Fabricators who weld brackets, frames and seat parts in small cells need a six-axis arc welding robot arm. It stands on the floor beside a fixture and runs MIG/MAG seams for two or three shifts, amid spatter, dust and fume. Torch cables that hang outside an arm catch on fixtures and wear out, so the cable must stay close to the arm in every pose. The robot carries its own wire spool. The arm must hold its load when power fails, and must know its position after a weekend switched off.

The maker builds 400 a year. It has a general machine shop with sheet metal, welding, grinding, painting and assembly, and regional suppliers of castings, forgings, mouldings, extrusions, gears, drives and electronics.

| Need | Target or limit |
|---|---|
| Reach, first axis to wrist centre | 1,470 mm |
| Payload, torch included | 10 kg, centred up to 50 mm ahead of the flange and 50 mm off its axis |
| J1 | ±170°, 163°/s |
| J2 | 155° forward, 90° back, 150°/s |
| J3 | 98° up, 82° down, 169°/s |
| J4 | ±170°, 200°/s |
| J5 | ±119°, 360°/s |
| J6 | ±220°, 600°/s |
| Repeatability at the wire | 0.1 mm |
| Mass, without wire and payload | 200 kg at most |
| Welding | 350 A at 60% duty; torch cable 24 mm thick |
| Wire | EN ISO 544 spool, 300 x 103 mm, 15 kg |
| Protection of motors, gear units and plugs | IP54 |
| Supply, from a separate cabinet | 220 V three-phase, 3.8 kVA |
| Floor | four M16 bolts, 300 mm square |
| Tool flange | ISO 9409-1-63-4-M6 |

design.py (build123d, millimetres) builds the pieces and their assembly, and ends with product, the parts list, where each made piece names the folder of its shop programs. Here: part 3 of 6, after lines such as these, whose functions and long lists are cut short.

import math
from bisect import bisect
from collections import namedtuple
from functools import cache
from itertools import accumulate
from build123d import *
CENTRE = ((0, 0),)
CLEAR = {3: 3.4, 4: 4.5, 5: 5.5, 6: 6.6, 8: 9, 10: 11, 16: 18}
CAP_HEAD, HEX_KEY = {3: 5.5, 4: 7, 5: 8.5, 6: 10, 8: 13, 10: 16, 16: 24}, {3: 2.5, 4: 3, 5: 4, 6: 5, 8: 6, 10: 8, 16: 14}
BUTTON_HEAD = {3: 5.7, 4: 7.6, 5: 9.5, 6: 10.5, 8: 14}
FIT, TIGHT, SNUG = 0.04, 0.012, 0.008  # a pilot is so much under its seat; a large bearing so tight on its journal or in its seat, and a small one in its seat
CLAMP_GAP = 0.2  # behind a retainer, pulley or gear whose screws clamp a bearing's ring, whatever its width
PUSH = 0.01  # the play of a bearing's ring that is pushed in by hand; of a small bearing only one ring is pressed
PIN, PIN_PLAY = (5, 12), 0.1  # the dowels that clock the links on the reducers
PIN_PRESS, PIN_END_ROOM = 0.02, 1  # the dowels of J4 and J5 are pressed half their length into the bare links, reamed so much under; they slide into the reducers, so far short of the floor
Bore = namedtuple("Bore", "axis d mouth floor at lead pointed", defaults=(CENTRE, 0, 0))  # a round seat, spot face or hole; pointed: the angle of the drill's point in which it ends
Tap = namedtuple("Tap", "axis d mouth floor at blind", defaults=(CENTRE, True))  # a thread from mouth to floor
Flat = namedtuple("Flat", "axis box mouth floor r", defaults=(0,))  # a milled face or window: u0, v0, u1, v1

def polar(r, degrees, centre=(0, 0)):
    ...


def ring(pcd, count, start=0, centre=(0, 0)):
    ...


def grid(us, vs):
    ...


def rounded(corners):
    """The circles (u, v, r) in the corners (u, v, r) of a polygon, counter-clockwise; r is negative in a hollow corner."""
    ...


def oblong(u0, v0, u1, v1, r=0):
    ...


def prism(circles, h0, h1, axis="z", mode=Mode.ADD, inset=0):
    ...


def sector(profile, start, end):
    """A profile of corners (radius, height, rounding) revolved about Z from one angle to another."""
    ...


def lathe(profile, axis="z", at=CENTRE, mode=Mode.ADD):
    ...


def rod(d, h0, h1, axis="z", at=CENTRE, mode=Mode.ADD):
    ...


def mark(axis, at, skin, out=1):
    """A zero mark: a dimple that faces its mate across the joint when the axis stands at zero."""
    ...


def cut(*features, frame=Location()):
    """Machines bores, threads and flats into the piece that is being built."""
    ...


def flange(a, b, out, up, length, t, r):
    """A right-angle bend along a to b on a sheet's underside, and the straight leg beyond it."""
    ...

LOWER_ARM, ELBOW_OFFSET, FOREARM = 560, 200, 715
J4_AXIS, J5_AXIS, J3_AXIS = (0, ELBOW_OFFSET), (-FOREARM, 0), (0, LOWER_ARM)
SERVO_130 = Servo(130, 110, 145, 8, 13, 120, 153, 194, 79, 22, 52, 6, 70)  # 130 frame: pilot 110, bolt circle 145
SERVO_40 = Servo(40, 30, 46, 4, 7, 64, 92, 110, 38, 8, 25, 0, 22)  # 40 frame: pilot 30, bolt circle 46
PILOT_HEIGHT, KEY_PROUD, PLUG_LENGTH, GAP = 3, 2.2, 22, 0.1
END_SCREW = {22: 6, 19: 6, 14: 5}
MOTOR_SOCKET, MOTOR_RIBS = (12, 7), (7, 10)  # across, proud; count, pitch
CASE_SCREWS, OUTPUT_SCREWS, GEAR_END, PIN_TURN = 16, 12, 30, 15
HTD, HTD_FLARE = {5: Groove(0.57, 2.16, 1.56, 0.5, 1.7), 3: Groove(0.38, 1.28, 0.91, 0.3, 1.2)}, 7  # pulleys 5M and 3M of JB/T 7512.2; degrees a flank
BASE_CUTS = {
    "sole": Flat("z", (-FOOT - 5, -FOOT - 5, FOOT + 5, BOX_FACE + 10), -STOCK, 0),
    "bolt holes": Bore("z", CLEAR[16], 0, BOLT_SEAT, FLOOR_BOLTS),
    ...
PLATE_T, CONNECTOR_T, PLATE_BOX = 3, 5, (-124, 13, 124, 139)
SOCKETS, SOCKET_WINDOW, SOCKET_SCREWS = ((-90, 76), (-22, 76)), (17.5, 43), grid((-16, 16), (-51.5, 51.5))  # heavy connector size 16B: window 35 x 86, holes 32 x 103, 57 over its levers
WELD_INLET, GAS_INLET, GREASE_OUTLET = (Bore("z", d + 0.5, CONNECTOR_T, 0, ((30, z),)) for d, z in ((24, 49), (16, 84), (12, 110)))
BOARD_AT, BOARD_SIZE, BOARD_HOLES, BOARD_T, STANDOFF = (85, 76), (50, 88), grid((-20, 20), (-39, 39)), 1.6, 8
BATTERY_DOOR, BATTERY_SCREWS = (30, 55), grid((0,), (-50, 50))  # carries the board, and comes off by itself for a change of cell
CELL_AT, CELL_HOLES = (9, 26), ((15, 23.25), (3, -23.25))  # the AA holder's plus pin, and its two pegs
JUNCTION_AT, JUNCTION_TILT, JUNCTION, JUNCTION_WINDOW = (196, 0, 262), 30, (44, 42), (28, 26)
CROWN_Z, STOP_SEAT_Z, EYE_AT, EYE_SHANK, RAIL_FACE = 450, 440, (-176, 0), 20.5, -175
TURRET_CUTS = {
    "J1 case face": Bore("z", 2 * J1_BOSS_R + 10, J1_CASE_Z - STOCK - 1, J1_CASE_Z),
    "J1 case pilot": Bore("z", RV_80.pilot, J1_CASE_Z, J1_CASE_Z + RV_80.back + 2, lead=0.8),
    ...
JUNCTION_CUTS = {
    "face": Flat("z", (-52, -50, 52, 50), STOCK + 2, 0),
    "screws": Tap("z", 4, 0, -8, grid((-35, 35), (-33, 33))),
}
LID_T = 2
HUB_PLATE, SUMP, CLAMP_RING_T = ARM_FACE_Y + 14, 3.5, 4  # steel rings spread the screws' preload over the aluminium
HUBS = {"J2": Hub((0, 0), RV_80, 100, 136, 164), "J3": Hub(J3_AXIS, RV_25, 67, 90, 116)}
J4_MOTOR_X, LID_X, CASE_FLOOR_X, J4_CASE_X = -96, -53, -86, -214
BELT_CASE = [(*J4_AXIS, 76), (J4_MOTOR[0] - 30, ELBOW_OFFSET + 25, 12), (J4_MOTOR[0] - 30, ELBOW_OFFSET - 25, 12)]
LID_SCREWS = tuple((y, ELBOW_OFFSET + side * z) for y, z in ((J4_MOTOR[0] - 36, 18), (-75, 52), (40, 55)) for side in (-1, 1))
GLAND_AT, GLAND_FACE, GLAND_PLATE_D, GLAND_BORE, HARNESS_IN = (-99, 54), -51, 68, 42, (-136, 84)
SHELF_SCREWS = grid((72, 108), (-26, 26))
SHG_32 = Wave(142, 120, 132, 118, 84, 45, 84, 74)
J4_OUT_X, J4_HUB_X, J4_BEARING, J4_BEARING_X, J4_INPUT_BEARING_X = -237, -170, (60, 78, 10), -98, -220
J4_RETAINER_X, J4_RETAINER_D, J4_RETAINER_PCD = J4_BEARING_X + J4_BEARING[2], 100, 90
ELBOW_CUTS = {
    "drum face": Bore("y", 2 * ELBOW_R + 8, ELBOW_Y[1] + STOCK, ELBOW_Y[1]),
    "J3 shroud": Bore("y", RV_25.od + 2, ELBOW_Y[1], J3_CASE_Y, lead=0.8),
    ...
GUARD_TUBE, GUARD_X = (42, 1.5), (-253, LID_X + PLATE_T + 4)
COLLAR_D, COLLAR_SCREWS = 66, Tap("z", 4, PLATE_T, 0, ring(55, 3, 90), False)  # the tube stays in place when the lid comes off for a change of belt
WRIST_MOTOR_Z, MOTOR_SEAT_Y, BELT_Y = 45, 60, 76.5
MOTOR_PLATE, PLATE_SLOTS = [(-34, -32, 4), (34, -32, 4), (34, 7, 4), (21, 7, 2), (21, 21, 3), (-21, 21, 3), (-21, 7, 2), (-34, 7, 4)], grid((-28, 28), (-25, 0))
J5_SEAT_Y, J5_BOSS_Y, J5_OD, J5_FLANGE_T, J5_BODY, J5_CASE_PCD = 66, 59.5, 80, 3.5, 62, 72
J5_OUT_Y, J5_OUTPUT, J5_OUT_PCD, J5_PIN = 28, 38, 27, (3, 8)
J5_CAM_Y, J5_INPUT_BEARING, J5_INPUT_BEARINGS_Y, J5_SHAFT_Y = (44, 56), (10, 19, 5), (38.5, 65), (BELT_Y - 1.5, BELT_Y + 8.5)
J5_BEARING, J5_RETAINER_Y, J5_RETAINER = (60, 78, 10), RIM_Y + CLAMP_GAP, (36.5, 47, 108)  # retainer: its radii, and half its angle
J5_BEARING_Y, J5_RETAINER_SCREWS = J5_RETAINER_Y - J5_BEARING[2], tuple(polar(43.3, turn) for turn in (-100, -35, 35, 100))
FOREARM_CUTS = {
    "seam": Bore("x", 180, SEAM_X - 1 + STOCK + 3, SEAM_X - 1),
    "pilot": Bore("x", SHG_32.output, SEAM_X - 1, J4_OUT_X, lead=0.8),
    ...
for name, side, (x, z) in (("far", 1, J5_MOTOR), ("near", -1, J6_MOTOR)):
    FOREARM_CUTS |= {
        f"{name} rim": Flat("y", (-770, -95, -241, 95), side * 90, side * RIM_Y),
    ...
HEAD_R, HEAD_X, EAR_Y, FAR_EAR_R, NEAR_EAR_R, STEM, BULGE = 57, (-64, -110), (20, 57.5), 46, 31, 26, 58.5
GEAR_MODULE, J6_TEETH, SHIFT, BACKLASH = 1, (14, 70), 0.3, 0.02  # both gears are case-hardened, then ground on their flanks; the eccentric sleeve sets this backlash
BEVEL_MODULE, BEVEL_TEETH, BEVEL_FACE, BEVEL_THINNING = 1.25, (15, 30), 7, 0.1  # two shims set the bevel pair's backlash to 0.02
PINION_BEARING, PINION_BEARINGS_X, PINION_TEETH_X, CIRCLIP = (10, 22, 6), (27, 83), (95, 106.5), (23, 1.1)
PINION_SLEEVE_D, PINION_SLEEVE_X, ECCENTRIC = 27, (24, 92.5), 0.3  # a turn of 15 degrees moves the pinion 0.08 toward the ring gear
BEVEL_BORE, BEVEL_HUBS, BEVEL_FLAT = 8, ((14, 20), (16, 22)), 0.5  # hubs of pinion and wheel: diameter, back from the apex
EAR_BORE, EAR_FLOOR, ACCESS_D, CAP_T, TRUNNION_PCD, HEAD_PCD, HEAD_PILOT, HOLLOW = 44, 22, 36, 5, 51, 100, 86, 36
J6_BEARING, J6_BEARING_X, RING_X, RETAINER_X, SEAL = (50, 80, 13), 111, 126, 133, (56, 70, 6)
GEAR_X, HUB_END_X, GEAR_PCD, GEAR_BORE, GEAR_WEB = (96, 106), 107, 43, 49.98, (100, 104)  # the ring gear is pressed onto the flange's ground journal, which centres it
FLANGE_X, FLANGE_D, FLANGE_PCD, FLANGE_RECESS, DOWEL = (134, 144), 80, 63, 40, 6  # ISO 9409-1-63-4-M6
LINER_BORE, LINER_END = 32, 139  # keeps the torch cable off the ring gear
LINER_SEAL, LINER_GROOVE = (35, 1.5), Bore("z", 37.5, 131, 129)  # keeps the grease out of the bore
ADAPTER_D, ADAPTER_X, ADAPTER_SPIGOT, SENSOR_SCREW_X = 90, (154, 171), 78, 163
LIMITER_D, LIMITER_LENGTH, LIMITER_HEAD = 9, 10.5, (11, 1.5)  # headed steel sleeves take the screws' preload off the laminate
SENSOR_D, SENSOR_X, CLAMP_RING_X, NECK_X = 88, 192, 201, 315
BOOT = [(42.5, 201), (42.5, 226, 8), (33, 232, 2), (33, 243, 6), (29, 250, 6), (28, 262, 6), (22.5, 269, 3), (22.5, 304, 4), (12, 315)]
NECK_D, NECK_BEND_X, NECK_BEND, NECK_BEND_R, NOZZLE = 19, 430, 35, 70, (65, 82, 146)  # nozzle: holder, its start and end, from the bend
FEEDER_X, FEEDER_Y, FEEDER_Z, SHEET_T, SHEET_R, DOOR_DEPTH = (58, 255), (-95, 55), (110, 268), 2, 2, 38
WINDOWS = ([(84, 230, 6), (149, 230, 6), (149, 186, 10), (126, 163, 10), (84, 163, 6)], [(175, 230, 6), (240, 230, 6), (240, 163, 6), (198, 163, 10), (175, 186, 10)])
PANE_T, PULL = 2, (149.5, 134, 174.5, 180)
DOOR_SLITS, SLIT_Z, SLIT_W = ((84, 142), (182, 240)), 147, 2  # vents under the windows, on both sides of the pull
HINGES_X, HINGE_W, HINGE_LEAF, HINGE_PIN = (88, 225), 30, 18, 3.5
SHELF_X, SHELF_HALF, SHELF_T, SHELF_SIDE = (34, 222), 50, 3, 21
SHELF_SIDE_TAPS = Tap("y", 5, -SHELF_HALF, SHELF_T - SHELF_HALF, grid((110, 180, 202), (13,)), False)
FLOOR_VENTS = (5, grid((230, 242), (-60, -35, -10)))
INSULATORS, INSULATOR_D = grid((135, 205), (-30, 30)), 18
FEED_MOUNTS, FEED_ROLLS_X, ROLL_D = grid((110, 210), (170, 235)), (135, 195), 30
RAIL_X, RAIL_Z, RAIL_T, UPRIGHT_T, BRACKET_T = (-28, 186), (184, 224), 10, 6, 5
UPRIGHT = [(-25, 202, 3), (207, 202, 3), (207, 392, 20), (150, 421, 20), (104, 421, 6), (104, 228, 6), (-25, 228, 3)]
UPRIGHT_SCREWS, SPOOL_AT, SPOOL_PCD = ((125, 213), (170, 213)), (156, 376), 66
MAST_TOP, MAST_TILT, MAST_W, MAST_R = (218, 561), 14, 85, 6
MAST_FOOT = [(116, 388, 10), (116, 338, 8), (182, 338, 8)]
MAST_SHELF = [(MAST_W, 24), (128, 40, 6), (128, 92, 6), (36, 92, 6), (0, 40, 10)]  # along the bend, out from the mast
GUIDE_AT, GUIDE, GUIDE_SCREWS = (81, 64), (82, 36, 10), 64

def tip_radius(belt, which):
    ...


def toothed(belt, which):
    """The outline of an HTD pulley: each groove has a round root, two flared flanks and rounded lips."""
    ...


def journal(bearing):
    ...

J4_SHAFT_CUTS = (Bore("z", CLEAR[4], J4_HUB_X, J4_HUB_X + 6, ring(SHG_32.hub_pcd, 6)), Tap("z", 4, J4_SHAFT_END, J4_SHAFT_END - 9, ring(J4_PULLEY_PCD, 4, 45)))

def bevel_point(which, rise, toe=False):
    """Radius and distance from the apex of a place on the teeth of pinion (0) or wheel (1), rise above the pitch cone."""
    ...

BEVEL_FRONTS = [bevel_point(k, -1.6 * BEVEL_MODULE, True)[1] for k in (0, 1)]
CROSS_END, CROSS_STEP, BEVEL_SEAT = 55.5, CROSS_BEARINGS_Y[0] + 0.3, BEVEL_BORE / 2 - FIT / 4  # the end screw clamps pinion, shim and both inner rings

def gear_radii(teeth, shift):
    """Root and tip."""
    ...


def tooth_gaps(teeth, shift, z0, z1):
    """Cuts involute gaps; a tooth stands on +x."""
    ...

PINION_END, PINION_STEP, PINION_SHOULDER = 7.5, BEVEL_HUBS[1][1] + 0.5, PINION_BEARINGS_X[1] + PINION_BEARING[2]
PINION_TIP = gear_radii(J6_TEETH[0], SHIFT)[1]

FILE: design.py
PINION_SHAFT = [(0, PINION_END), (BEVEL_BORE / 2 - 0.4, PINION_END), (BEVEL_SEAT, PINION_END + 0.4), (BEVEL_SEAT, PINION_STEP), (PINION_BEARING[0] / 2 - 0.4, PINION_STEP),
                (journal(PINION_BEARING), PINION_STEP + 0.4), (journal(PINION_BEARING), PINION_SHOULDER), (6, PINION_SHOULDER), (6, PINION_TEETH_X[0]), (PINION_TIP, PINION_TEETH_X[0]),
                (PINION_TIP, PINION_TEETH_X[1]), (0, PINION_TEETH_X[1])]
PINION_RELIEF = (PINION_BEARING[0] - 0.1, PINION_BEARINGS_X[0] + PINION_BEARING[2] + 1, PINION_BEARINGS_X[1] - 1)  # the front bearing slides over it
PINION_FLAT = Flat("x", (-6, PINION_END - 1, 6, PINION_STEP), 5, BEVEL_BORE / 2 - BEVEL_FLAT)


def make_pinion_shaft():
    with BuildPart() as part:
        lathe(PINION_SHAFT)
        d, z0, z1 = PINION_RELIEF
        lathe([(d / 2, z0), (d, z0), (d, z1), (d / 2, z1)], mode=Mode.SUBTRACT)
        tooth_gaps(J6_TEETH[0], SHIFT, *PINION_TEETH_X)
        cut(PINION_FLAT)
    return part.part


SLEEVE_R, SLEEVE_BORE_AT = (PINION_SLEEVE_D - FIT / 2) / 2, ((0, -ECCENTRIC),)
PINION_SLEEVE = [(0, PINION_SLEEVE_X[0]), (SLEEVE_R - 0.5, PINION_SLEEVE_X[0]), (SLEEVE_R, PINION_SLEEVE_X[0] + 0.5), (SLEEVE_R, PINION_SLEEVE_X[1]), (0, PINION_SLEEVE_X[1])]

SLEEVE_CUTS = {
    "shaft hole": Bore("z", 18, PINION_SLEEVE_X[1], PINION_SLEEVE_X[0], SLEEVE_BORE_AT),
    "bearing bore": Bore("z", PINION_BEARING[1] + PUSH, PINION_SLEEVE_X[1], PINION_BEARINGS_X[0], SLEEVE_BORE_AT, 0.5),
    "circlip groove": Bore("z", CIRCLIP[0], PINION_SHOULDER + CIRCLIP[1], PINION_SHOULDER, SLEEVE_BORE_AT),
    "key slot": Flat("z", (-18, -3, 18, 3), PINION_SLEEVE_X[0], PINION_SLEEVE_X[0] + 1.5, 2.5),
}


def make_pinion_sleeve():
    """The pinion's cartridge. A key turns it through the open ear until the teeth have no play, and two set screws lock it."""
    with BuildPart() as part:
        lathe(PINION_SLEEVE)
        cut(*SLEEVE_CUTS.values())
    return part.part


SPACER = (13.5, 10.5, PINION_BEARINGS_X[0] + PINION_BEARING[2], PINION_BEARINGS_X[1])
OUTER_SPACER = (21.3, 19.3, *SPACER[2:])
SHIM = (*SPACER[:2], BEVEL_HUBS[1][1], PINION_BEARINGS_X[0])  # takes the bevel wheel's thrust; it is lapped to set the backlash, and comes out with the wheel through the open ear


def make_sleeve(d, bore, z0, z1):
    with BuildPart() as part:
        rod(d, z0, z1)
        rod(bore, z0, z1, mode=Mode.SUBTRACT)
    return part.part


def make_pinion_spacer():
    return make_sleeve(*SPACER)


def make_outer_spacer():
    return make_sleeve(*OUTER_SPACER)


def make_bevel_shim():
    return make_sleeve(*SHIM)


RING_GEAR = [(25.5, GEAR_X[0]), (gear_radii(J6_TEETH[1], -SHIFT)[1], GEAR_X[0]), (gear_radii(J6_TEETH[1], -SHIFT)[1], GEAR_X[1]), (SEAL[0] / 2, GEAR_X[1]), (SEAL[0] / 2, J6_BEARING_X), (J6_BEARING[0] / 2 + 0.4, J6_BEARING_X),
             (GEAR_BORE / 2, J6_BEARING_X - 0.4), (GEAR_BORE / 2, GEAR_WEB[1]), (HOLLOW / 2, GEAR_WEB[1]), (HOLLOW / 2, GEAR_WEB[0]), (25.5, GEAR_WEB[0])]
RING_GEAR_HOLES = Bore("z", CLEAR[3], *GEAR_WEB, ring(GEAR_PCD, 8))


def make_ring_gear():
    with BuildPart() as part:
        lathe(RING_GEAR)
        tooth_gaps(J6_TEETH[1], -SHIFT, *GEAR_X)
        cut(RING_GEAR_HOLES)
    return part.part


BEARING_FRONT = J6_BEARING_X + J6_BEARING[2]
BEARING_RING = [(36.5, HUB_END_X), (HEAD_PILOT / 2 - 0.5, HUB_END_X), (HEAD_PILOT / 2 - FIT / 2, HUB_END_X + 0.5), (HEAD_PILOT / 2 - FIT / 2, -HEAD_X[1]), (HEAD_R - 0.6, -HEAD_X[1]), (HEAD_R, -HEAD_X[1] + 0.6),
                (HEAD_R, RING_X - 0.6), (HEAD_R - 0.6, RING_X), (J6_BEARING[1] / 2 + 0.4, RING_X), (J6_BEARING[1] / 2, RING_X - 0.4), (J6_BEARING[1] / 2, J6_BEARING_X), (36.5, J6_BEARING_X)]
HEAD_HOLES = Bore("z", CLEAR[4], RETAINER_X, -HEAD_X[1], ring(HEAD_PCD, 8, 22.5))
RETAINER_HEADS = Bore("z", 8, RETAINER_X, RETAINER_X - 2.5, HEAD_HOLES.at)
RETAINER_MARK = mark("z", (0, 44), RETAINER_X)
RETAINER = [(SEAL[1] / 2 + 0.5, BEARING_FRONT), (J6_BEARING[1] / 2 - 0.1, BEARING_FRONT), (J6_BEARING[1] / 2 - 0.1, RING_X + CLAMP_GAP), (HEAD_R - 0.5, RING_X + CLAMP_GAP), (HEAD_R - 0.5, RETAINER_X - 1), (HEAD_R - 1.5, RETAINER_X),
            (30, RETAINER_X), (30, RETAINER_X - 1.5), (SEAL[1] / 2, RETAINER_X - 1.5), (SEAL[1] / 2, BEARING_FRONT + 0.5)]


def make_bearing_ring():
    with BuildPart() as part:
        lathe(BEARING_RING)
        cut(HEAD_HOLES)
    return part.part


def make_bearing_retainer():
    with BuildPart() as part:
        lathe(RETAINER)
        cut(HEAD_HOLES, RETAINER_HEADS, RETAINER_MARK)
    return part.part


LINER_SEAT, LINER_COLLAR = GEAR_X[0] - 2, 29  # the ring gear shuts its collar in
LINER = [(LINER_BORE / 2 + 1.5, 1 - HEAD_X[0]), (HOLLOW / 2 + 0.6, 1 - HEAD_X[0]), (HOLLOW / 2 + 1.03, 2 - HEAD_X[0]), (HOLLOW / 2 + 1.03, LINER_SEAT), (LINER_COLLAR, LINER_SEAT), (LINER_COLLAR, LINER_SEAT + 1.5),
         (HOLLOW / 2 - 0.5, LINER_SEAT + 1.5), (HOLLOW / 2 - 0.5, LINER_END - 0.5), (HOLLOW / 2 - 1, LINER_END), (LINER_BORE / 2, LINER_END), (LINER_BORE / 2, 5 - HEAD_X[0])]


def make_wrist_liner():
    with BuildPart() as part:
        lathe(LINER)
    return part.part


FLANGE_END = GEAR_WEB[1] + CLAMP_GAP
TOOL_FLANGE = [(HOLLOW / 2, FLANGE_END), (J6_BEARING[0] / 2 - 0.5, FLANGE_END), (J6_BEARING[0] / 2, FLANGE_END + 0.5),
               (J6_BEARING[0] / 2, BEARING_FRONT), (SEAL[0] / 2 - 0.6, BEARING_FRONT), (SEAL[0] / 2, BEARING_FRONT + 1.2), (SEAL[0] / 2, FLANGE_X[0]), (FLANGE_D / 2, FLANGE_X[0]), (FLANGE_D / 2, FLANGE_X[1] - 0.5),
               (FLANGE_D / 2 - 0.5, FLANGE_X[1]), (FLANGE_RECESS / 2 + 0.5, FLANGE_X[1]), (FLANGE_RECESS / 2, FLANGE_X[1] - 0.5), (FLANGE_RECESS / 2, FLANGE_X[1] - 6), (HOLLOW / 2, FLANGE_X[1] - 6)]
TOOL_SCREWS, DOWEL_AT = ring(FLANGE_PCD, 4, 45), ring(FLANGE_PCD, 1)
FLANGE_CUTS = (Tap("z", 6, FLANGE_X[1], FLANGE_X[0], TOOL_SCREWS, False), Bore("z", DOWEL, FLANGE_X[1], FLANGE_X[0], DOWEL_AT), Tap("z", 3, FLANGE_END, FLANGE_END + 7, RING_GEAR_HOLES.at))
FLANGE_MARK = mark("y", (0, sum(FLANGE_X) / 2), FLANGE_D / 2)


def make_tool_flange():
    with BuildPart() as part:
        lathe(TOOL_FLANGE)
        cut(*FLANGE_CUTS, LINER_GROOVE, FLANGE_MARK)
    return part.part


ADAPTER = [(HOLLOW / 2 - 1, FLANGE_X[1] - 4), (FLANGE_RECESS / 2 - 0.5, FLANGE_X[1] - 4), (FLANGE_RECESS / 2 - FIT, FLANGE_X[1] - 3.5), (FLANGE_RECESS / 2 - FIT, FLANGE_X[1]), (ADAPTER_D / 2 - 1, FLANGE_X[1]),
           (ADAPTER_D / 2, FLANGE_X[1] + 1), (ADAPTER_D / 2, ADAPTER_X[0]), (ADAPTER_SPIGOT / 2 - FIT, ADAPTER_X[0]), (ADAPTER_SPIGOT / 2 - FIT, ADAPTER_X[1] - 1), (ADAPTER_SPIGOT / 2 - 1, ADAPTER_X[1]), (HOLLOW / 2 - 1, ADAPTER_X[1])]
ADAPTER_CUTS = (Bore("z", LIMITER_D, ADAPTER_X[1], FLANGE_X[1], TOOL_SCREWS), Bore("z", LIMITER_HEAD[0] + 0.5, ADAPTER_X[1], FLANGE_X[1] + LIMITER_LENGTH, TOOL_SCREWS),
                Bore("z", DOWEL + 0.1, FLANGE_X[1], ADAPTER_X[1], DOWEL_AT))
SENSOR_SCREW, SENSOR_TURNS = Tap("x", 4, ADAPTER_SPIGOT / 2, ADAPTER_SPIGOT / 2 - 11, ((0, SENSOR_SCREW_X),)), (22, 90, 158, 202, 270, 338)


def make_torch_adapter():
    with BuildPart() as part:
        lathe(ADAPTER)
        cut(*ADAPTER_CUTS)
        for turn in SENSOR_TURNS:
            cut(SENSOR_SCREW, frame=Rot(0, 0, turn))
    return part.part


GUIDE_BOX = (-GUIDE[0] / 2, -GUIDE[1] / 2, GUIDE[0] / 2, GUIDE[1] / 2)
GUIDE_HOLES = (Bore("z", 12.5, GUIDE[2], 0), Bore("z", CLEAR[5], GUIDE[2], 0, grid((-GUIDE_SCREWS / 2, GUIDE_SCREWS / 2), (0,))))


def make_conduit_block():
    with BuildPart() as part:
        prism(oblong(*GUIDE_BOX), 0, GUIDE[2])
        cut(*GUIDE_HOLES)
    return part.part


RAIL_CUTS = (Bore("z", CLEAR[8], RAIL_T, 0, TURRET_CUTS["rail screws"].at), Tap("z", 8, RAIL_T, 0, UPRIGHT_SCREWS, False))


def make_spool_rail():
    with BuildPart() as part:
        prism(oblong(RAIL_X[0], RAIL_Z[0], RAIL_X[1], RAIL_Z[1]), 0, RAIL_T)
        cut(*RAIL_CUTS)
    return part.part


# ---------------------------------------------------------------- sheet pieces; each lies with its flat on z = 0
def plate(outline, t, holes=(), windows=()):
    """A flat blank with round holes (d, places) and windows."""
    prism(outline, 0, t)
    for d, places in holes:
        rod(d, 0, t, at=places, mode=Mode.SUBTRACT)
    for window in windows:
        prism(window, 0, t, mode=Mode.SUBTRACT)


def shifted(places, by):
    return tuple((u + by[0], v + by[1], *rest) for u, v, *rest in places)


SOCKET_HOLES = Tap("z", 4, CONNECTOR_T, 0, tuple(hole for at in SOCKETS for hole in shifted(SOCKET_SCREWS, at)), False)
BATTERY_TAPS = Tap("z", 4, CONNECTOR_T, 0, shifted(BATTERY_SCREWS, BOARD_AT), False)
STANDOFF_D = 4.2
STANDOFF_HOLES = Bore("z", STANDOFF_D, LID_T, 0, BOARD_HOLES)


def make_connector_plate():
    windows = [(at, SOCKET_WINDOW) for at in SOCKETS] + [(BOARD_AT, [side / 2 + 1 for side in BOARD_SIZE])]
    with BuildPart() as part:
        plate(oblong(*PLATE_BOX, 5), CONNECTOR_T, [(CLEAR[5], BASE_CUTS["plate screws"].at)], [oblong(x - w, z - h, x + w, z + h, 2) for (x, z), (w, h) in windows])
        cut(SOCKET_HOLES, BATTERY_TAPS, WELD_INLET, GAS_INLET, GREASE_OUTLET)
    return part.part


def make_battery_door():
    w, h = BATTERY_DOOR
    with BuildPart() as part:
        plate(oblong(-w, -h, w, h, 10), LID_T, [(CLEAR[4], BATTERY_SCREWS)])
        cut(STANDOFF_HOLES)
    return part.part


def make_clamp_ring(hub):
    rv, outside = hub.rv, hub.opening - 3
    with BuildPart() as part:
        rod(outside, 0, CLAMP_RING_T)
        cut(Bore("z", 2 * rv.out_pcd - outside - 4, CLAMP_RING_T, 0), Bore("z", CLEAR[rv.out_screw], CLAMP_RING_T, 0, ring(rv.out_pcd, OUTPUT_SCREWS)))
    return part.part


def make_j2_clamp_ring():
    return make_clamp_ring(HUBS["J2"])


def make_j3_clamp_ring():
    return make_clamp_ring(HUBS["J3"])


def make_battery_board():
    w, h = BOARD_SIZE
    with BuildPart() as part:
        plate(oblong(-w / 2, -h / 2, w / 2, h / 2), BOARD_T, [(3.2, BOARD_HOLES), (2.64, CELL_HOLES)])
    return part.part


def make_junction_lid():
    w, h = JUNCTION
    with BuildPart() as part:
        plate(oblong(-w + 1, -h + 1, w - 1, h - 1, 4), LID_T, [(CLEAR[4], JUNCTION_CUTS["screws"].at)])
    return part.part


def make_hub_cover(hub):
    with BuildPart() as part:
        rod(hub.cover - 1, 0, LID_T)
        rod(CLEAR[4], 0, LID_T, at=ring(hub.cover - 13, 4, 45), mode=Mode.SUBTRACT)
    return part.part


def make_shoulder_cover():
    return make_hub_cover(HUBS["J2"])


def make_elbow_cover():
    return make_hub_cover(HUBS["J3"])


GROMMET_D = 34


def make_gland_plate():
    with BuildPart() as part:
        rod(GLAND_PLATE_D, 0, PLATE_T)
        cut(Bore("z", GROMMET_D, PLATE_T, 0), Bore("z", CLEAR[4], PLATE_T, 0, shifted(ELBOW_CUTS["gland screws"].at, (-GLAND_AT[0], -GLAND_AT[1]))))
    return part.part


def make_belt_lid():
    with BuildPart() as part:
        plate([(u, v, r - 0.5) for u, v, r in BELT_CASE], PLATE_T, [(CLEAR[4], LID_SCREWS), (CLEAR[4], shifted(COLLAR_SCREWS.at, J4_AXIS)), (GUARD_TUBE[0] + 0.5, (J4_AXIS,))])
    return part.part


def make_tube_collar():
    with BuildPart() as part:
        rod(COLLAR_D, 0, PLATE_T)
        cut(Bore("z", GUARD_TUBE[0] + 0.2, PLATE_T, 0), COLLAR_SCREWS)
    return part.part


def make_j4_retainer():
    with BuildPart() as part:
        rod(J4_RETAINER_D, 0, PLATE_T)
        cut(Bore("z", J4_BEARING[1] - 5, PLATE_T, 0), Bore("z", CLEAR[4], PLATE_T, 0, ring(J4_RETAINER_PCD, 4)))
    return part.part


def make_j5_retainer():
    """Open toward the cheek's tip, where the cover leaves no room; u points to the root."""
    inner, outer, half = J5_RETAINER
    with BuildPart() as part:
        add(sector([(inner, 0), (outer, 0), (outer, LID_T), (inner, LID_T)], -half, half))
        cut(Bore("z", CLEAR[3], LID_T, 0, J5_RETAINER_SCREWS))
    return part.part


def make_motor_plate():
    slots = [[(u - 1.2, v, CLEAR[4] / 2), (u + 1.2, v, CLEAR[4] / 2)] for u, v in PLATE_SLOTS]  # for the belt's tension
    with BuildPart() as part:
        plate(rounded(MOTOR_PLATE), PLATE_T, [(SERVO_40.pilot + 0.3, CENTRE), (CLEAR[4], ring(SERVO_40.pcd, 4, 45))], slots)
    return part.part


def make_feeder_shelf():
    (x0, x1), t = SHELF_X, SHELF_T
    half = SHELF_HALF - 2 * t
    with BuildPart() as part:
        plate(oblong(x0, -half, x1, half), t, [(CLEAR[6], SHELF_SCREWS + INSULATORS)])
        for side in (-1, 1):
            flange((x0, side * half, 0), (x1, side * half, 0), (0, side, 0), (0, 0, 1), SHELF_SIDE - 2 * t, t, t)
        cut(SHELF_SIDE_TAPS)
    return part.part


# The feeder's case and door lie on their panels: u is x on the elbow, v is z (case) or -z (door).
BEND = SHEET_T + SHEET_R
CASE_PANEL = (FEEDER_X[0] + BEND + 0.5, FEEDER_Z[0] + BEND, FEEDER_X[1] - BEND - 0.5, FEEDER_Z[1] - BEND)
DOOR_PANEL = (FEEDER_X[0] + BEND, -FEEDER_Z[1] + BEND, FEEDER_X[1] - BEND, -FEEDER_Z[0] + 1)
HINGE_Y, HINGE_Z = FEEDER_Y[0] + DOOR_DEPTH + 0.5, FEEDER_Z[1] + HINGE_PIN
CASE_LEGS = {"top": FEEDER_Y[1] - HINGE_Y - 0.5, "floor": FEEDER_Y[1] - FEEDER_Y[0] - SHEET_T}
HINGE_SCREWS_X, HINGE_SCREW_Y = tuple(x + side * 9 for x in HINGES_X for side in (-1, 1)), 12
VALVE_AT, INLET_D = (82, -38), 14
VALVE_SCREWS = shifted(((-9, 0), (9, 0)), VALVE_AT)
CATCH, CATCH_TAPS = (40, 14, 12), Tap("z", 4, 0, 8, ((-13, 0), (13, 0)))  # holds the door shut while the arm moves
CATCH_AT = (115, FEEDER_Y[0] + SHEET_T + CATCH[1] / 2)
CASE_SMALL_HOLES, WALL_X = VALVE_SCREWS + shifted(CATCH_TAPS.at, CATCH_AT), CASE_PANEL[2] - SHEET_T


def make_feeder_case():
    x0, z0, x1, z1 = CASE_PANEL
    depth = lambda places: tuple((u, FEEDER_Y[1] - y) for u, y in places)
    with BuildPart() as part:
        plate(oblong(*CASE_PANEL), SHEET_T, [(CLEAR[5], FEED_MOUNTS)])
        for a, b, out, leg in (((x0, z1), (x1, z1), (0, 1), "top"), ((x0, z0), (x1, z0), (0, -1), "floor")):
            flange((*a, 0), (*b, 0), (*out, 0), (0, 0, 1), CASE_LEGS[leg] - BEND, SHEET_T, SHEET_R)
        cut(Bore("y", CLEAR[6], FEEDER_Z[0], z0, depth(INSULATORS)), Bore("y", CLEAR[4], FEEDER_Z[0], z0, depth(CASE_SMALL_HOLES)),
            Bore("y", FLOOR_VENTS[0], FEEDER_Z[0], z0, depth(FLOOR_VENTS[1])),
            Bore("y", CLEAR[4], FEEDER_Z[1], z1, depth(grid(HINGE_SCREWS_X, (HINGE_Y + HINGE_SCREW_Y,)))))
    return part.part


def make_feeder_wall():
    """The case's rear end, welded to its back, top and floor; u is y on the elbow."""
    y0, y1, z0, z1 = FEEDER_Y[0] + BEND + 2, FEEDER_Y[1] - SHEET_T, FEEDER_Z[0] + SHEET_T, FEEDER_Z[1] - SHEET_T
    with BuildPart() as part:
        plate(rounded([(y0, z0), (y1, z0, SHEET_R + 0.5), (y1, z1, SHEET_R + 0.5), (HINGE_Y + 2, z1), (HINGE_Y, z1 - 1), (y0, z1 - 1, 3)]), SHEET_T, [(INLET_D, ((0, ELBOW_OFFSET),))])
    return part.part


def make_feeder_front():
    """The strip over the case's front opening, welded to its back and top."""
    y1, z0, z1 = FEEDER_Y[1] - SHEET_T, FEEDER_Z[1] - 34, FEEDER_Z[1] - SHEET_T
    with BuildPart() as part:
        plate(rounded([(HINGE_Y + 2, z0, 3), (y1, z0), (y1, z1, SHEET_R + 0.5), (HINGE_Y + 2, z1)]), SHEET_T)
    return part.part


def make_feeder_door():
    x0, v0, x1, v1 = DOOR_PANEL
    with BuildPart() as part:
        slits = [[(x, -SLIT_Z, SLIT_W / 2) for x in ends] for ends in DOOR_SLITS]
        plate(oblong(*DOOR_PANEL), SHEET_T, windows=[rounded([(x, -z, r) for x, z, r in w]) for w in WINDOWS] + slits + [oblong(PULL[0] + 1.5, -PULL[3] + 1.5, PULL[2] - 1.5, -PULL[1] - 1.5, 1)])
        for a, b, out in (((x0, v0), (x1, v0), (0, -1)), ((x0, v0), (x0, v1), (-1, 0)), ((x1, v0), (x1, v1), (1, 0))):
            flange((*a, 0), (*b, 0), (*out, 0), (0, 0, 1), DOOR_DEPTH - BEND, SHEET_T, SHEET_R)
        cut(Bore("y", CLEAR[4], v0 - BEND, v0, grid(HINGE_SCREWS_X, (HINGE_Y - HINGE_SCREW_Y - FEEDER_Y[0],))))
    return part.part


def make_window_pane():
    with BuildPart() as part:
        prism(rounded(WINDOWS[0]), 0, PANE_T, inset=-4)
    return part.part


def make_spool_upright():
    with BuildPart() as part:
        plate(rounded(UPRIGHT), UPRIGHT_T, [(CLEAR[8], TURRET_CUTS["rail screws"].at[:2] + UPRIGHT_SCREWS), (CLEAR[6], ring(SPOOL_PCD, 3, 100, SPOOL_AT))])
    return part.part


def on_mast(x, z):
    """A place (x, z) on the turret, in the mast's own frame: along its bend, and up to its top face."""
    return polar(math.dist((x, z), MAST_TOP), math.degrees(math.atan2(z - MAST_TOP[1], x - MAST_TOP[0])) + MAST_TILT)


MAST_BEND = MAST_R + BRACKET_T
MAST_PANEL = [(0, -MAST_BEND), (0, -MAST_BEND - 6), *[(*on_mast(x, z), r) for x, z, r in MAST_FOOT], (MAST_W, -MAST_BEND - 6), (MAST_W, -MAST_BEND)]
MAST_LEG = [(0, MAST_BEND), (MAST_W, MAST_BEND), *MAST_SHELF]
MAST_HOLES = tuple(on_mast(*p) for p in ring(SPOOL_PCD, 3, 100, SPOOL_AT))
MAST_CUTS = (Bore("y", 28, 0, -BRACKET_T, (GUIDE_AT,)), Bore("y", CLEAR[5], 0, -BRACKET_T, shifted(GUIDE_HOLES[1].at, GUIDE_AT)))


def make_spool_mast():
    with BuildPart() as part:
        plate(rounded(MAST_PANEL), BRACKET_T, [(CLEAR[6], MAST_HOLES)])
        flange((0, -MAST_BEND, 0), (MAST_W, -MAST_BEND, 0), (0, 1, 0), (0, 0, 1), 5, BRACKET_T, MAST_R)
        prism(rounded(MAST_LEG), -BRACKET_T, 0, "y")
        cut(*MAST_CUTS)
    return part.part


# ---------------------------------------------------------------- standard parts
def hexagon(flats):
    return rounded([polar(flats / math.sqrt(3), 60 * k) for k in range(6)])


@cache
def make_screw(d, length, button=False):
    """ISO 4762 socket cap screw, or ISO 7380 button head."""
    r, high = (BUTTON_HEAD[d] / 2, 0.55 * d) if button else (CAP_HEAD[d] / 2, d)
    head = [(r, 0.15 * high), (0.9 * r, 0.4 * high), (0.42 * r, high)] if button else [(r, 0.9 * high), (0.9 * r, high)]
    with BuildPart() as part:
        lathe([(0, -length), (0.39 * d, -length), (d / 2, 0.11 * d - length), (d / 2, 0), (r, 0), *head, (0, high)])
        prism(hexagon(0.6 * d if button else HEX_KEY[d]), 0.45 * high, high, mode=Mode.SUBTRACT)
    return part.part


@cache
def make_sunk_screw(d, length):
    """ISO 10642; its origin is in the top of its head."""
    with BuildPart() as part:
        lathe([(0, -length), (0.39 * d, -length), (d / 2, 0.11 * d - length), (d / 2, -0.62 * d), (1.12 * d, 0), (0, 0)])
        prism(hexagon(0.625 * d), -0.4 * d, 0, mode=Mode.SUBTRACT)
    return part.part


def make_set_screw(d, length):
    """ISO 4026; its origin is in its top face."""
    return make_turned((0, -length), (0.37 * d, -length), (d / 2, 0.13 * d - length), (d / 2, 0), (0, 0))


def make_dowel(d, length):
    """ISO 2338."""
    return make_turned((0, 0), (0.4 * d, 0), (d / 2, 0.1 * d), (d / 2, length - 0.1 * d), (0.4 * d, length), (0, length))


@cache
def make_ring(inner, outer, width):
    """A washer, bearing ring, lip seal or pin."""
    with BuildPart() as part:
        lathe([(inner / 2, 0), (outer / 2, 0), (outer / 2, width), (inner / 2, width)])
    return part.part


def make_bearing(size, outer):
    bore, outside, width = size
    split = bore + 0.32 * (outside - bore)
    return make_ring(split + GAP, outside, width) if outer else make_ring(bore, split, width)


@cache
def make_nut(d, flats, high):
    with BuildPart() as part:
        prism(hexagon(flats), 0, high)
        rod(d, 0, high, mode=Mode.SUBTRACT)
    return part.part


@cache
def make_lock_nut(d, flats, steel, high):
    """ISO 10511, with a nylon insert."""
    with BuildPart() as part:
        prism(hexagon(flats), 0, steel)
        lathe([(0, steel), (0.47 * flats, steel), (0.47 * flats, high - 0.5), (0.4 * flats, high), (0, high)])
        rod(d, 0, high, mode=Mode.SUBTRACT)
    return part.part


@cache
def make_o_ring(bore, cord):
    with BuildPart() as part:
        Torus((bore + cord) / 2, cord / 2)
    return part.part


def o_ring_groove(bore, cord, z, way):
    """A groove in a face, for a squeeze of 22%."""
    r = (bore + cord) / 2
    lathe([(r - 0.68 * cord, z), (r + 0.68 * cord, z), (r + 0.68 * cord, z + way * 0.78 * cord), (r - 0.68 * cord, z + way * 0.78 * cord)], mode=Mode.SUBTRACT)


@cache
def make_turned(*profile):
    with BuildPart() as part:
        lathe(list(profile))
    return part.part


def make_limiter():
    bore, head, top = CLEAR[6] / 2, LIMITER_HEAD[0] / 2, LIMITER_LENGTH + LIMITER_HEAD[1]
    return make_turned((bore, 0), (LIMITER_D / 2, 0), (LIMITER_D / 2, LIMITER_LENGTH), (head, LIMITER_LENGTH), (head, top), (bore, top))


def make_lifting_eye():
    """DIN 580 M12."""
    with BuildPart() as part:
        lathe([(0, -EYE_SHANK), (6, -EYE_SHANK), (6, 0), (15, 0), (15, 4), (9, 11), (0, 11)])
        with Locations(Pos(0, 0, 26) * Rot(0, 90, 0)):
            Torus(21, 6)
    return part.part


def make_circlip():
    """DIN 472 22 x 1."""
    with BuildPart() as part:
        lathe([(9.6, 0), (CIRCLIP[0] / 2, 0), (CIRCLIP[0] / 2, 1), (9.6, 1)])
        prism(oblong(8, -2.5, 13, 2.5), 0, 1, mode=Mode.SUBTRACT)
    return part.part


# ---------------------------------------------------------------- servo motors: the flange's face is z = 0, the shaft points to +z
def servo_outline(s):
    half, c = s.frame / 2, s.frame / 14
    return rounded([p for k in range(4) for p in ((*polar(math.hypot(half, half - c), 90 * k + a), 1) for a in (math.degrees(math.atan2(half - c, half)), math.degrees(math.atan2(half, half - c))))])


def servo_barrel(s, z0, z1):
    """The case, fluted at its corners for the screws."""
    prism(servo_outline(s), z0, z1)
    if s.key:
        rod(CAP_HEAD[s.screw] + 5 + s.frame / 5, z0, z1, at=ring(s.pcd + 2.5 + s.frame / 5, 4, 45), mode=Mode.SUBTRACT)


def servo_taps(s):
    return Tap("z", s.screw, 0, -s.plate + 1, ring(s.pcd, 2, 45), False)


def tie_screws(s):
    return ring(s.cap + 9, 4, 45)


@cache
def make_stator(s):
    with BuildPart() as part:
        servo_barrel(s, -s.stator, -s.plate)
        prism(servo_outline(s), -s.plate, 0)
        lathe([(0, 0), (s.pilot / 2 - FIT / 2, 0), (s.pilot / 2 - FIT / 2, PILOT_HEIGHT - 0.5), (s.pilot / 2 - 0.5, PILOT_HEIGHT), (0, PILOT_HEIGHT)])
        cut(Bore("z", s.shaft + 3 + GAP, PILOT_HEIGHT, -s.stator), Bore("z", s.rotor + 1, -s.plate - 6, -s.stator))
        cut(Bore("z", CLEAR[s.screw], 0, -s.plate, ring(s.pcd, 4, 45)) if s.key else servo_taps(s))
        if s is SERVO_130:
            count, pitch = MOTOR_RIBS
            for turn in range(0, 360, 90):
                cut(*(Flat("z", (s.frame / 2 - 1.5, v - 2, s.frame / 2 + 1, v + 2), -s.plate - 8, 6 - s.stator) for v in (pitch * (k - (count - 1) / 2) for k in range(count))), frame=Rot(0, 0, turn))
        if s.frame >= 80:
            o_ring_groove(s.pilot + 3, 2, 0, -1)
    return part.part


def motor_socket(skin, z):
    """A small socket on the +x side, keyed by a cut corner."""
    half, top = MOTOR_SOCKET[0] / 2, skin + MOTOR_SOCKET[1]
    prism(oblong(-half, z - half, half, z + half, 1), skin - 2, top, "x")
    prism(rounded([(-4, z - 4), (4, z - 4), (4, z + 2), (2, z + 4), (-4, z + 4)]), top - 4, top, "x", Mode.SUBTRACT)


def make_tie_head(d):
    """The head of one of the screws that hold a motor's rear end."""
    with BuildPart() as part:
        lathe([(0, 0), (d / 2, 0), (d / 2, 0.5 * d, 0.15 * d), (0, 0.5 * d)])
        prism(hexagon(0.45 * d), 0.2 * d, 0.5 * d, mode=Mode.SUBTRACT)
    return part.part


@cache
def make_brake(s):
    """Spring-applied 24 V brake in the rear shield, with the socket for power and brake."""
    with BuildPart() as part:
        servo_barrel(s, -s.brake, -s.stator)
        if s.key:
            rod(0.1 * s.frame + 12, s.frame / 2 - 1, s.frame / 2 + 14, "x", ((0, -(s.stator + s.brake) / 2),))
        else:
            motor_socket(s.frame / 2, -(s.stator + s.brake) / 2)
        cut(Bore("z", s.shaft + GAP, -s.stator, -s.brake), Bore("z", s.rotor + 1, -s.stator - 10, -s.stator - 16))
    return part.part


@cache
def make_encoder(s):
    step = s.brake + 0.35 * (s.length - s.brake)
    wide = min(s.cap + 19, s.frame - 1) / 2
    with BuildPart() as part:
        lathe([(0, -s.length), (s.cap / 2, -s.length, 2.5), *([(s.cap / 2, -step), (wide, -step, 1)] if s.frame > 80 else []), (wide if s.frame > 80 else s.cap / 2, -s.brake), (0, -s.brake)])
        if s is not SERVO_130:
            motor_socket(s.cap / 2, -(s.brake + s.length) / 2)
        cut(Bore("z", s.rotor * 0.7 + 1, -s.brake, -s.brake - 8))
    return part.part


def plug_height(s):
    return 12 - s.length


@cache
def make_encoder_plug(s):
    r = s.cap / 2
    with BuildPart() as part:
        lathe([(0, r), (7.5, r), (7.5, r + 10), (6, r + 10), (6, r + 13), (7.5, r + 13), (7.5, r + PLUG_LENGTH), (0, r + PLUG_LENGTH)], "x", ((0, plug_height(s)),))
    return part.part


def key_slot(s, z0, z1, play=0, mode=Mode.ADD):
    prism(oblong(0, -s.key / 2 - play, s.shaft / 2 + min(KEY_PROUD, 0.45 * s.key) + 3 * play, s.key / 2 + play), z0, z1, mode=mode)


def end_tap(s):
    return Tap("z", END_SCREW[s.shaft], s.shaft_length, s.shaft_length - 15)


@cache
def make_rotor(s):
    """Shaft, magnet drum, brake disc and code disc."""
    r, drum, journal = s.shaft / 2, s.rotor / 2, s.shaft / 2 + 1.5
    with BuildPart() as part:
        lathe([(0, s.shaft_length), (r - 0.5, s.shaft_length), (r - FIT / 4, s.shaft_length - 0.5), (r - FIT / 4, PILOT_HEIGHT), (journal, PILOT_HEIGHT), (journal, -s.plate - 6 - GAP), (drum, -s.plate - 6 - GAP),
               (drum, -s.stator + GAP), (r, -s.stator + GAP), (r, -s.stator - 11), (drum, -s.stator - 11), (drum, -s.stator - 15), (r, -s.stator - 15), (r, -s.brake - 3), (0.7 * drum, -s.brake - 3), (0.7 * drum, -s.brake - 5), (0, -s.brake - 5)])
        if s.key:
            key_slot(s, 14, s.shaft_length - 2)
            cut(end_tap(s))
        else:
            cut(Flat("x", (-r, 5, r, s.shaft_length), r, r - BEVEL_FLAT))
    return part.part


# ---------------------------------------------------------------- reducers
def output_taps(rv):
    return Tap("z", rv.out_screw, rv.face, rv.face - 2 * rv.out_screw, ring(rv.out_pcd, OUTPUT_SCREWS))

def carrier(rv, play):
    """The output's outside: it is held between the two main bearings."""
    r = rv.output / 2 + play
    return [(r, rv.front), (r, rv.front - 10 + play), (r + 4, rv.front - 10 + play), (r + 4, -rv.back + 10 - play), (r, -rv.back + 10 - play), (r, -rv.back)]


@cache
def make_rv_case(rv):
    r, groove = rv.pilot / 2 - FIT / 2, rv.pilot / 2 - 0.78 * rv.cord
    with BuildPart() as part:
        lathe([(r - 0.5, -rv.back), (r, -rv.back + 0.5), (r, -9.4), (groove, -9.4), (groove, -6.6), (r, -6.6), (r, 0), (rv.od / 2, 0), (rv.od / 2, rv.flange), (r, rv.flange), (r, rv.front), *carrier(rv, GAP / 2)])
        cut(Bore("z", CLEAR[rv.case_screw], rv.flange, 0, ring(rv.case_pcd, CASE_SCREWS)))
    return part.part


def output_seal(rv):
    return rv.out_pcd - rv.out_screw - 12


@cache
def make_rv_output(rv):
    r = rv.output / 2
    with BuildPart() as part:
        lathe([(rv.gear / 2 + 1, rv.face), (r - 0.6, rv.face), (r - FIT / 2, rv.face - 0.6), *carrier(rv, -FIT / 2), (rv.gear / 2 + 1, -rv.back)])
        cut(output_taps(rv), Bore("z", PIN[0], rv.face, rv.face - PIN[1] / 2, ring(rv.out_pcd, 1, -PIN_TURN)))
        o_ring_groove(output_seal(rv), rv.cord, rv.face, -1)
    return part.part


def shaft_end(rv):
    return rv.servo.shaft_length - rv.reach


@cache
def make_rv_gear(rv):
    """The input gear, keyed to the motor's shaft and drawn onto its end."""
    s, start = rv.servo, 8 - rv.reach
    with BuildPart() as part:
        rod(rv.gear, start, GEAR_END)
        cut(Bore("z", s.shaft, start, shaft_end(rv), lead=0.5), Bore("z", CLEAR[6], shaft_end(rv), GEAR_END), Bore("z", 11, GEAR_END + 1, shaft_end(rv) + 22))
        key_slot(s, start, shaft_end(rv), 0.08, Mode.SUBTRACT)
    return part.part


J4_OUT_TAPS = Tap("z", 6, J4_OUT_X, J4_OUT_X + 12, FOREARM_CUTS["output holes"].at)
J4_HUB_TAPS = Tap("z", 4, J4_HUB_X, J4_HUB_X - 8, J4_SHAFT_CUTS[0].at, False)
J5_OUT_TAPS = Tap("z", 5, J5_OUT_Y, J5_OUT_Y + 10, ring(J5_OUT_PCD, 6))
J5_SHAFT, J5_END_TAP = SERVO_40._replace(key=2), Tap("z", 4, J5_SHAFT_Y[1], J5_SHAFT_Y[1] - 10)


def make_j4_case():
    """Circular spline and the outer ring of the crossed roller bearing."""
    x, r = J4_CASE_X, SHG_32.pilot / 2 - FIT / 2
    with BuildPart() as part:
        lathe([(50.05, x - 12), (SHG_32.od / 2, x - 12), (SHG_32.od / 2, x), (r, x), (r, x + 33), (r - 1, x + 34), (30.5, x + 34), (30.5, x + 28), (41, x + 28), (41, x + 14), (54, x + 14), (54, x - 4), (50.05, x - 4)])
        cut(Bore("z", CLEAR[5], x - 12, x, ring(SHG_32.case_pcd, 12)))
    return part.part


def make_j4_output():
    """Flexspline and the inner ring of the bearing."""
    x, r = J4_CASE_X, SHG_32.output / 2 - FIT / 2
    seat, front, rear = (J4_BEARING[1] + PUSH) / 2, J4_INPUT_BEARING_X, J4_INPUT_BEARING_X + J4_BEARING[2]
    with BuildPart() as part:
        lathe([(31, J4_OUT_X), (r - 0.5, J4_OUT_X), (r, J4_OUT_X + 0.5), (r, x - 12.5), (50, x - 12.5), (50, x - 3.95), (53.95, x - 3.95), (53.95, x + 13.95), (40.8, x + 13.95), (40.8, x + 27), (39.8, x + 27),
               (39.8, rear + 1), (seat, rear + 1), (seat, front - 0.5), (seat - 2.5, front - 0.5), (seat - 2.5, front - 1.5), (31, front - 1.5)])
        cut(J4_OUT_TAPS, Bore("z", PIN[0] + PIN_PLAY, J4_OUT_X, J4_OUT_X + PIN[1] / 2 + PIN_END_ROOM, FOREARM_CUTS["dowel hole"].at))
    return part.part


def make_j4_generator():
    x, bore, seat, shoulder = J4_CASE_X, SHG_32.bore / 2, J4_BEARING[0] / 2, J4_INPUT_BEARING_X + J4_BEARING[2]
    with BuildPart() as part:
        lathe([(bore, J4_OUT_X + 1), (seat, J4_OUT_X + 1), (seat, shoulder), (seat + 2, shoulder), (seat + 2, x + 15), (39.6, x + 15), (39.6, x + 27), (30, x + 27), (30, J4_HUB_X - 8), (SHG_32.hub / 2, J4_HUB_X - 8),
               (SHG_32.hub / 2, J4_HUB_X), (26, J4_HUB_X), (26, J4_HUB_X - 4), (bore, J4_HUB_X - 4)])
        cut(J4_HUB_TAPS)
    return part.part


def make_j5_case():
    """Circular spline, outer ring of the crossed roller bearing, and the input cover with its bearing seat."""
    r, top, (cam0, cam1) = J5_BODY / 2 - FIT / 2, J5_SEAT_Y + J5_FLANGE_T, J5_CAM_Y
    seat, y0, y1 = J5_INPUT_BEARING[1] / 2, J5_INPUT_BEARINGS_Y[1], J5_INPUT_BEARINGS_Y[1] + J5_INPUT_BEARING[2]
    with BuildPart() as part:
        lathe([(J5_OUTPUT / 2 + 0.03, J5_OUT_Y + 5), (r - 1, J5_OUT_Y + 5), (r - 0.3, J5_OUT_Y + 6), (r - 0.3, cam1), (r, cam1 + 0.5), (r, J5_SEAT_Y), (J5_OD / 2, J5_SEAT_Y), (J5_OD / 2, top), (16, top), (14, y1 + 1),
               (seat - 1.5, y1 + 1), (seat - 1.5, y1), (seat, y1), (seat, y0), (22, y0 - 2), (22, cam0), (28, cam0), (28, J5_OUT_Y + 8), (J5_OUTPUT / 2 + 0.03, J5_OUT_Y + 8)])
        cut(Bore("z", CLEAR[3], top, J5_SEAT_Y, ring(J5_CASE_PCD, 12, 15)))
    return part.part


def make_j5_output():
    r, (cam0, cam1), seat, y = J5_OUTPUT / 2 - FIT / 2, J5_CAM_Y, J5_INPUT_BEARING[1] / 2, J5_INPUT_BEARINGS_Y[0]
    with BuildPart() as part:
        lathe([(0, J5_OUT_Y), (r - 0.4, J5_OUT_Y), (r, J5_OUT_Y + 0.4), (r, J5_OUT_Y + 8.05), (27.95, J5_OUT_Y + 8.05), (27.95, cam0 - 0.05), (21.8, cam0 - 0.05), (21.8, cam1 - 1), (21, cam1 - 1), (21, cam0 - 0.3),
               (seat, cam0 - 0.3), (seat, y), (seat - 1.5, y), (seat - 1.5, y - 1), (0, y - 1)])
        cut(J5_OUT_TAPS, Bore("z", J5_PIN[0] + PIN_PLAY, J5_OUT_Y, J5_OUT_Y + J5_PIN[1] / 2 + PIN_END_ROOM, ring(J5_OUT_PCD, 1, -30)))
    return part.part


def make_j5_generator():
    """The cam on its input shaft."""
    (rear, front), (cam0, cam1), (shoulder, end), seat, r = J5_INPUT_BEARINGS_Y, J5_CAM_Y, J5_SHAFT_Y, J5_INPUT_BEARING[0] / 2, J5_SHAFT.shaft / 2 - FIT / 4
    with BuildPart() as part:
        lathe([(0, rear), (seat, rear), (seat, rear + J5_INPUT_BEARING[2]), (6, rear + J5_INPUT_BEARING[2]), (6, cam0), (20.8, cam0), (20.8, cam1), (6, cam1), (6, front), (seat, front), (seat, shoulder),
               (r, shoulder), (r, end - 0.4), (r - 0.4, end), (0, end)])
        key_slot(J5_SHAFT, shoulder + 1, end - 1)
        cut(J5_END_TAP)
    return part.part


# ---------------------------------------------------------------- belts, stock pulleys and bevel gears
SET_SCREW_Y = BELT_Y - 5


def pulley_tap(belt):
    return Tap("x", 3, 8.5, SERVO_40.shaft / 2 - 1, ((0, SET_SCREW_Y),), False)


def make_motor_pulley(belt, z, keyed=None):
    """A flanged stock pulley for a belt whose edge lies at z. keyed: its shaft, the z at which the bore ends and the end screw; else it has a hub with a set screw."""
    r, low, high = tip_radius(belt, 0), z - 0.5, z + belt.width + 0.5
    with BuildPart() as part:
        prism(toothed(belt, 0), low, high)
        rod(2 * r + 5, low - 1, low)
        rod(2 * r + 5, high, high + 1)
        if keyed:
            shaft, end, screw = keyed
            cut(Bore("z", shaft.shaft, low - 1, end), Bore("z", CLEAR[screw], end, high + 1))
            key_slot(shaft, low - 1, end, 0.08, Mode.SUBTRACT)
        else:
            rod(17, low - 8, low - 1)
            cut(Bore("z", SERVO_40.shaft, low - 8, high + 1), pulley_tap(belt))
    return part.part


def make_belt(belt, driver, driven):
    # A toothed belt is drawn without its teeth
    wheels = [(*driver, tip_radius(belt, 0)), (*driven, tip_radius(belt, 1))]
    with BuildPart() as part:
        prism(wheels, 0, belt.width, inset=-HTD[belt.pitch].back)
        prism(wheels, 0, belt.width, mode=Mode.SUBTRACT)
    return part.part


BEVEL_TAP = Tap("x", 4, BEVEL_HUBS[1][0] / 2, BEVEL_BORE / 2 - BEVEL_FLAT, ((0, BEVEL_HUBS[1][1] - 5),), False)


def make_bevel_gear(which):
    """Pinion (0) or wheel (1), with its apex at the origin and a D bore; the pinion has a tooth on +x, the wheel a gap."""
    teeth, m, (hub, back) = BEVEL_TEETH[which], BEVEL_MODULE, BEVEL_HUBS[which]
    heel = lambda rise, toe=False: bevel_point(which, rise, toe)
    r, z = heel(0)
    spur, angle = r * math.hypot(r, z) / z, math.radians(20)
    base = spur * math.cos(angle)

    def half_gap(rise):  # the teeth are drawn a little thinner than a stock gear's
        at = max(spur + rise, base)
        roll = math.acos(base / at)
        return (spur + rise) * ((m * math.pi / 4 + BEVEL_THINNING) / spur + math.tan(roll) - roll - math.tan(angle) + angle)

    flank = [(rise, half_gap(rise)) for rise in (-1.25 * m, -0.5 * m, 0, 0.5 * m, 1.3 * m)]
    rim = [Vector(heel(rise)[0], w, heel(rise)[1]) * 1.02 for rise, w in flank + [(h, -w) for h, w in flank[::-1]]]
    gap = Solid(Shell([Face(Wire.make_polygon(corners)) for corners in [rim, [p * 0.6 for p in rim], *([a, b, b * 0.6, a * 0.6] for a, b in zip(rim, rim[1:] + rim[:1]))]]))
    with BuildPart() as part:
        lathe([(0, BEVEL_FRONTS[which]), heel(-1.6 * m, True), heel(m, True), heel(m), heel(-2 * m), (hub / 2, heel(-2 * m)[1]), (hub / 2, back), (0, back)])
        with PolarLocations(0, teeth, 0 if which else 180 / teeth):
            add(gap, mode=Mode.SUBTRACT)
        with BuildPart(mode=Mode.PRIVATE) as bore:
            rod(BEVEL_BORE, 0, back)
            prism(oblong(BEVEL_BORE / 2 - BEVEL_FLAT + 0.01, -5, 6, 5), 0, back, mode=Mode.SUBTRACT)
        add(bore.part, mode=Mode.SUBTRACT)
        if which:
            cut(BEVEL_TAP)
    return part.part


# ---------------------------------------------------------------- torch, feeder and harness fittings
NECK_THREAD = (16, NECK_X - 18)


def make_sensor_body():
    r = SENSOR_D / 2
    with BuildPart() as part:
        lathe([(ADAPTER_SPIGOT / 2, ADAPTER_X[0]), (r, ADAPTER_X[0]), (r, SENSOR_X), (15, SENSOR_X), (15, ADAPTER_X[1] + 1), (ADAPTER_SPIGOT / 2, ADAPTER_X[1] + 1)])
        for turn in SENSOR_TURNS:
            cut(Bore("x", CLEAR[4], r, ADAPTER_SPIGOT / 2 - 1, SENSOR_SCREW.at), Bore("x", 8, r, r - 2.5, SENSOR_SCREW.at), frame=Rot(0, 0, turn))
        for turn in (50, 130, 230, 310):
            cut(Flat("x", (-3, SENSOR_SCREW_X, 3, SENSOR_X - 12), r, r - 2, 2.5), frame=Rot(0, 0, turn))
    return part.part


def make_sensor_ring():
    r, mid = SENSOR_D / 2, (SENSOR_X + CLAMP_RING_X) / 2
    return make_turned((15, SENSOR_X), (r + 0.5, SENSOR_X), (r + 0.5, mid - 0.6), (r - 0.5, mid), (r + 0.5, mid + 0.6), (r + 0.5, CLAMP_RING_X), (15, CLAMP_RING_X))


def make_sensor_boot():
    d, z = NECK_THREAD
    return make_turned((15, CLAMP_RING_X), *BOOT, (d / 2, NECK_X), (d / 2, z - 2), (3, z - 2), (3, z - 25), (15, z - 25))


NOZZLE_FRAME = Pos(0, 0, NECK_BEND_X) * Rot(0, NECK_BEND, 0)


def make_torch_neck():
    lead = NECK_BEND_R * math.tan(math.radians(NECK_BEND / 2))
    a, b, end = Vector(0, 0, NECK_BEND_X - lead), (NOZZLE_FRAME * Pos(0, 0, lead)).position, (NOZZLE_FRAME * Pos(0, 0, NOZZLE[0])).position
    with BuildPart() as part:
        with BuildLine() as path:
            Line((0, 0, NECK_X + 11), a)
            TangentArc(a, b, tangent=(0, 0, 1))
            Line(b, end)
        with BuildSketch(Plane.XY.offset(NECK_X + 11)):
            Circle(NECK_D / 2)
            Circle(3, mode=Mode.SUBTRACT)
        sweep(path=path.line)
    return part.part


def make_neck_collar():
    d, z = NECK_THREAD
    return make_turned((3, z), (d / 2, z), (d / 2, NECK_X), (10.5, NECK_X), (10.5, NECK_X + 11), (3, NECK_X + 11))


def make_tip_holder():
    z0, z1, _ = NOZZLE
    with BuildPart() as part:
        lathe([(3, z0), (10, z0), (10, z1), (7.5, z1), (7.5, z1 + 14), (5.5, z1 + 17), (4, z1 + 34), (3, z1 + 34)])
        cut(*(Bore(axis, 2.5, -8, 8, ((0, z1 + 21),)) for axis in "xy"))  # for the shielding gas
    return part.part


def make_contact_tip():
    _, z1, z2 = NOZZLE
    return make_turned((0.6, z1 + 26), (3, z1 + 26), (3, z1 + 34), (4, z1 + 34), (4, z2 - 8), (2, z2 - 2), (0.6, z2 - 2))


def make_nozzle():
    _, z1, z2 = NOZZLE
    return make_turned((7.5, z1), (9.5, z1), (9.5, z1 + 22), (10, z1 + 23), (10, z1 + 30), (9.5, z1 + 31), (8.8, z2), (7.5, z2))


FEED_TAPS = Tap("y", 5, FEEDER_Y[1] - SHEET_T, FEEDER_Y[1] - 12, FEED_MOUNTS)
WIRE_Z, FEED_PLATE_Y, EURO_X = ELBOW_OFFSET, 10, (22, 98)
INLET_TAP = Tap("x", 12, 232, 220, ((0, WIRE_Z),), False)
ROLLS = grid(FEED_ROLLS_X, (WIRE_Z - ROLL_D / 2 - 0.5, WIRE_Z + ROLL_D / 2 + 0.5))


def make_feed_plate():
    """Gear case and plate, with the two pressure arms and their knobs."""
    with BuildPart() as part:
        prism(oblong(EURO_X[1], 158, 232, 246, 8), FEED_PLATE_Y, FEEDER_Y[1] - SHEET_T, "y")
        for x0, x1 in ((EURO_X[1], 112), (158, 172), (218, 232)):
            prism(oblong(x0, WIRE_Z - 14, x1, WIRE_Z + 14, 2), -14, FEED_PLATE_Y, "y")
        for x, side in zip(FEED_ROLLS_X, (-1, 1)):
            prism(oblong(x - 27, WIRE_Z + 34, x + 27, WIRE_Z + 43, 3), -12, FEED_PLATE_Y, "y")
            rod(15, WIRE_Z + 43, WIRE_Z + 60, at=((x + side * 18, -3),))
        cut(FEED_TAPS, INLET_TAP, Bore("x", 3, EURO_X[1], 232, ((0, WIRE_Z),)))
    return part.part
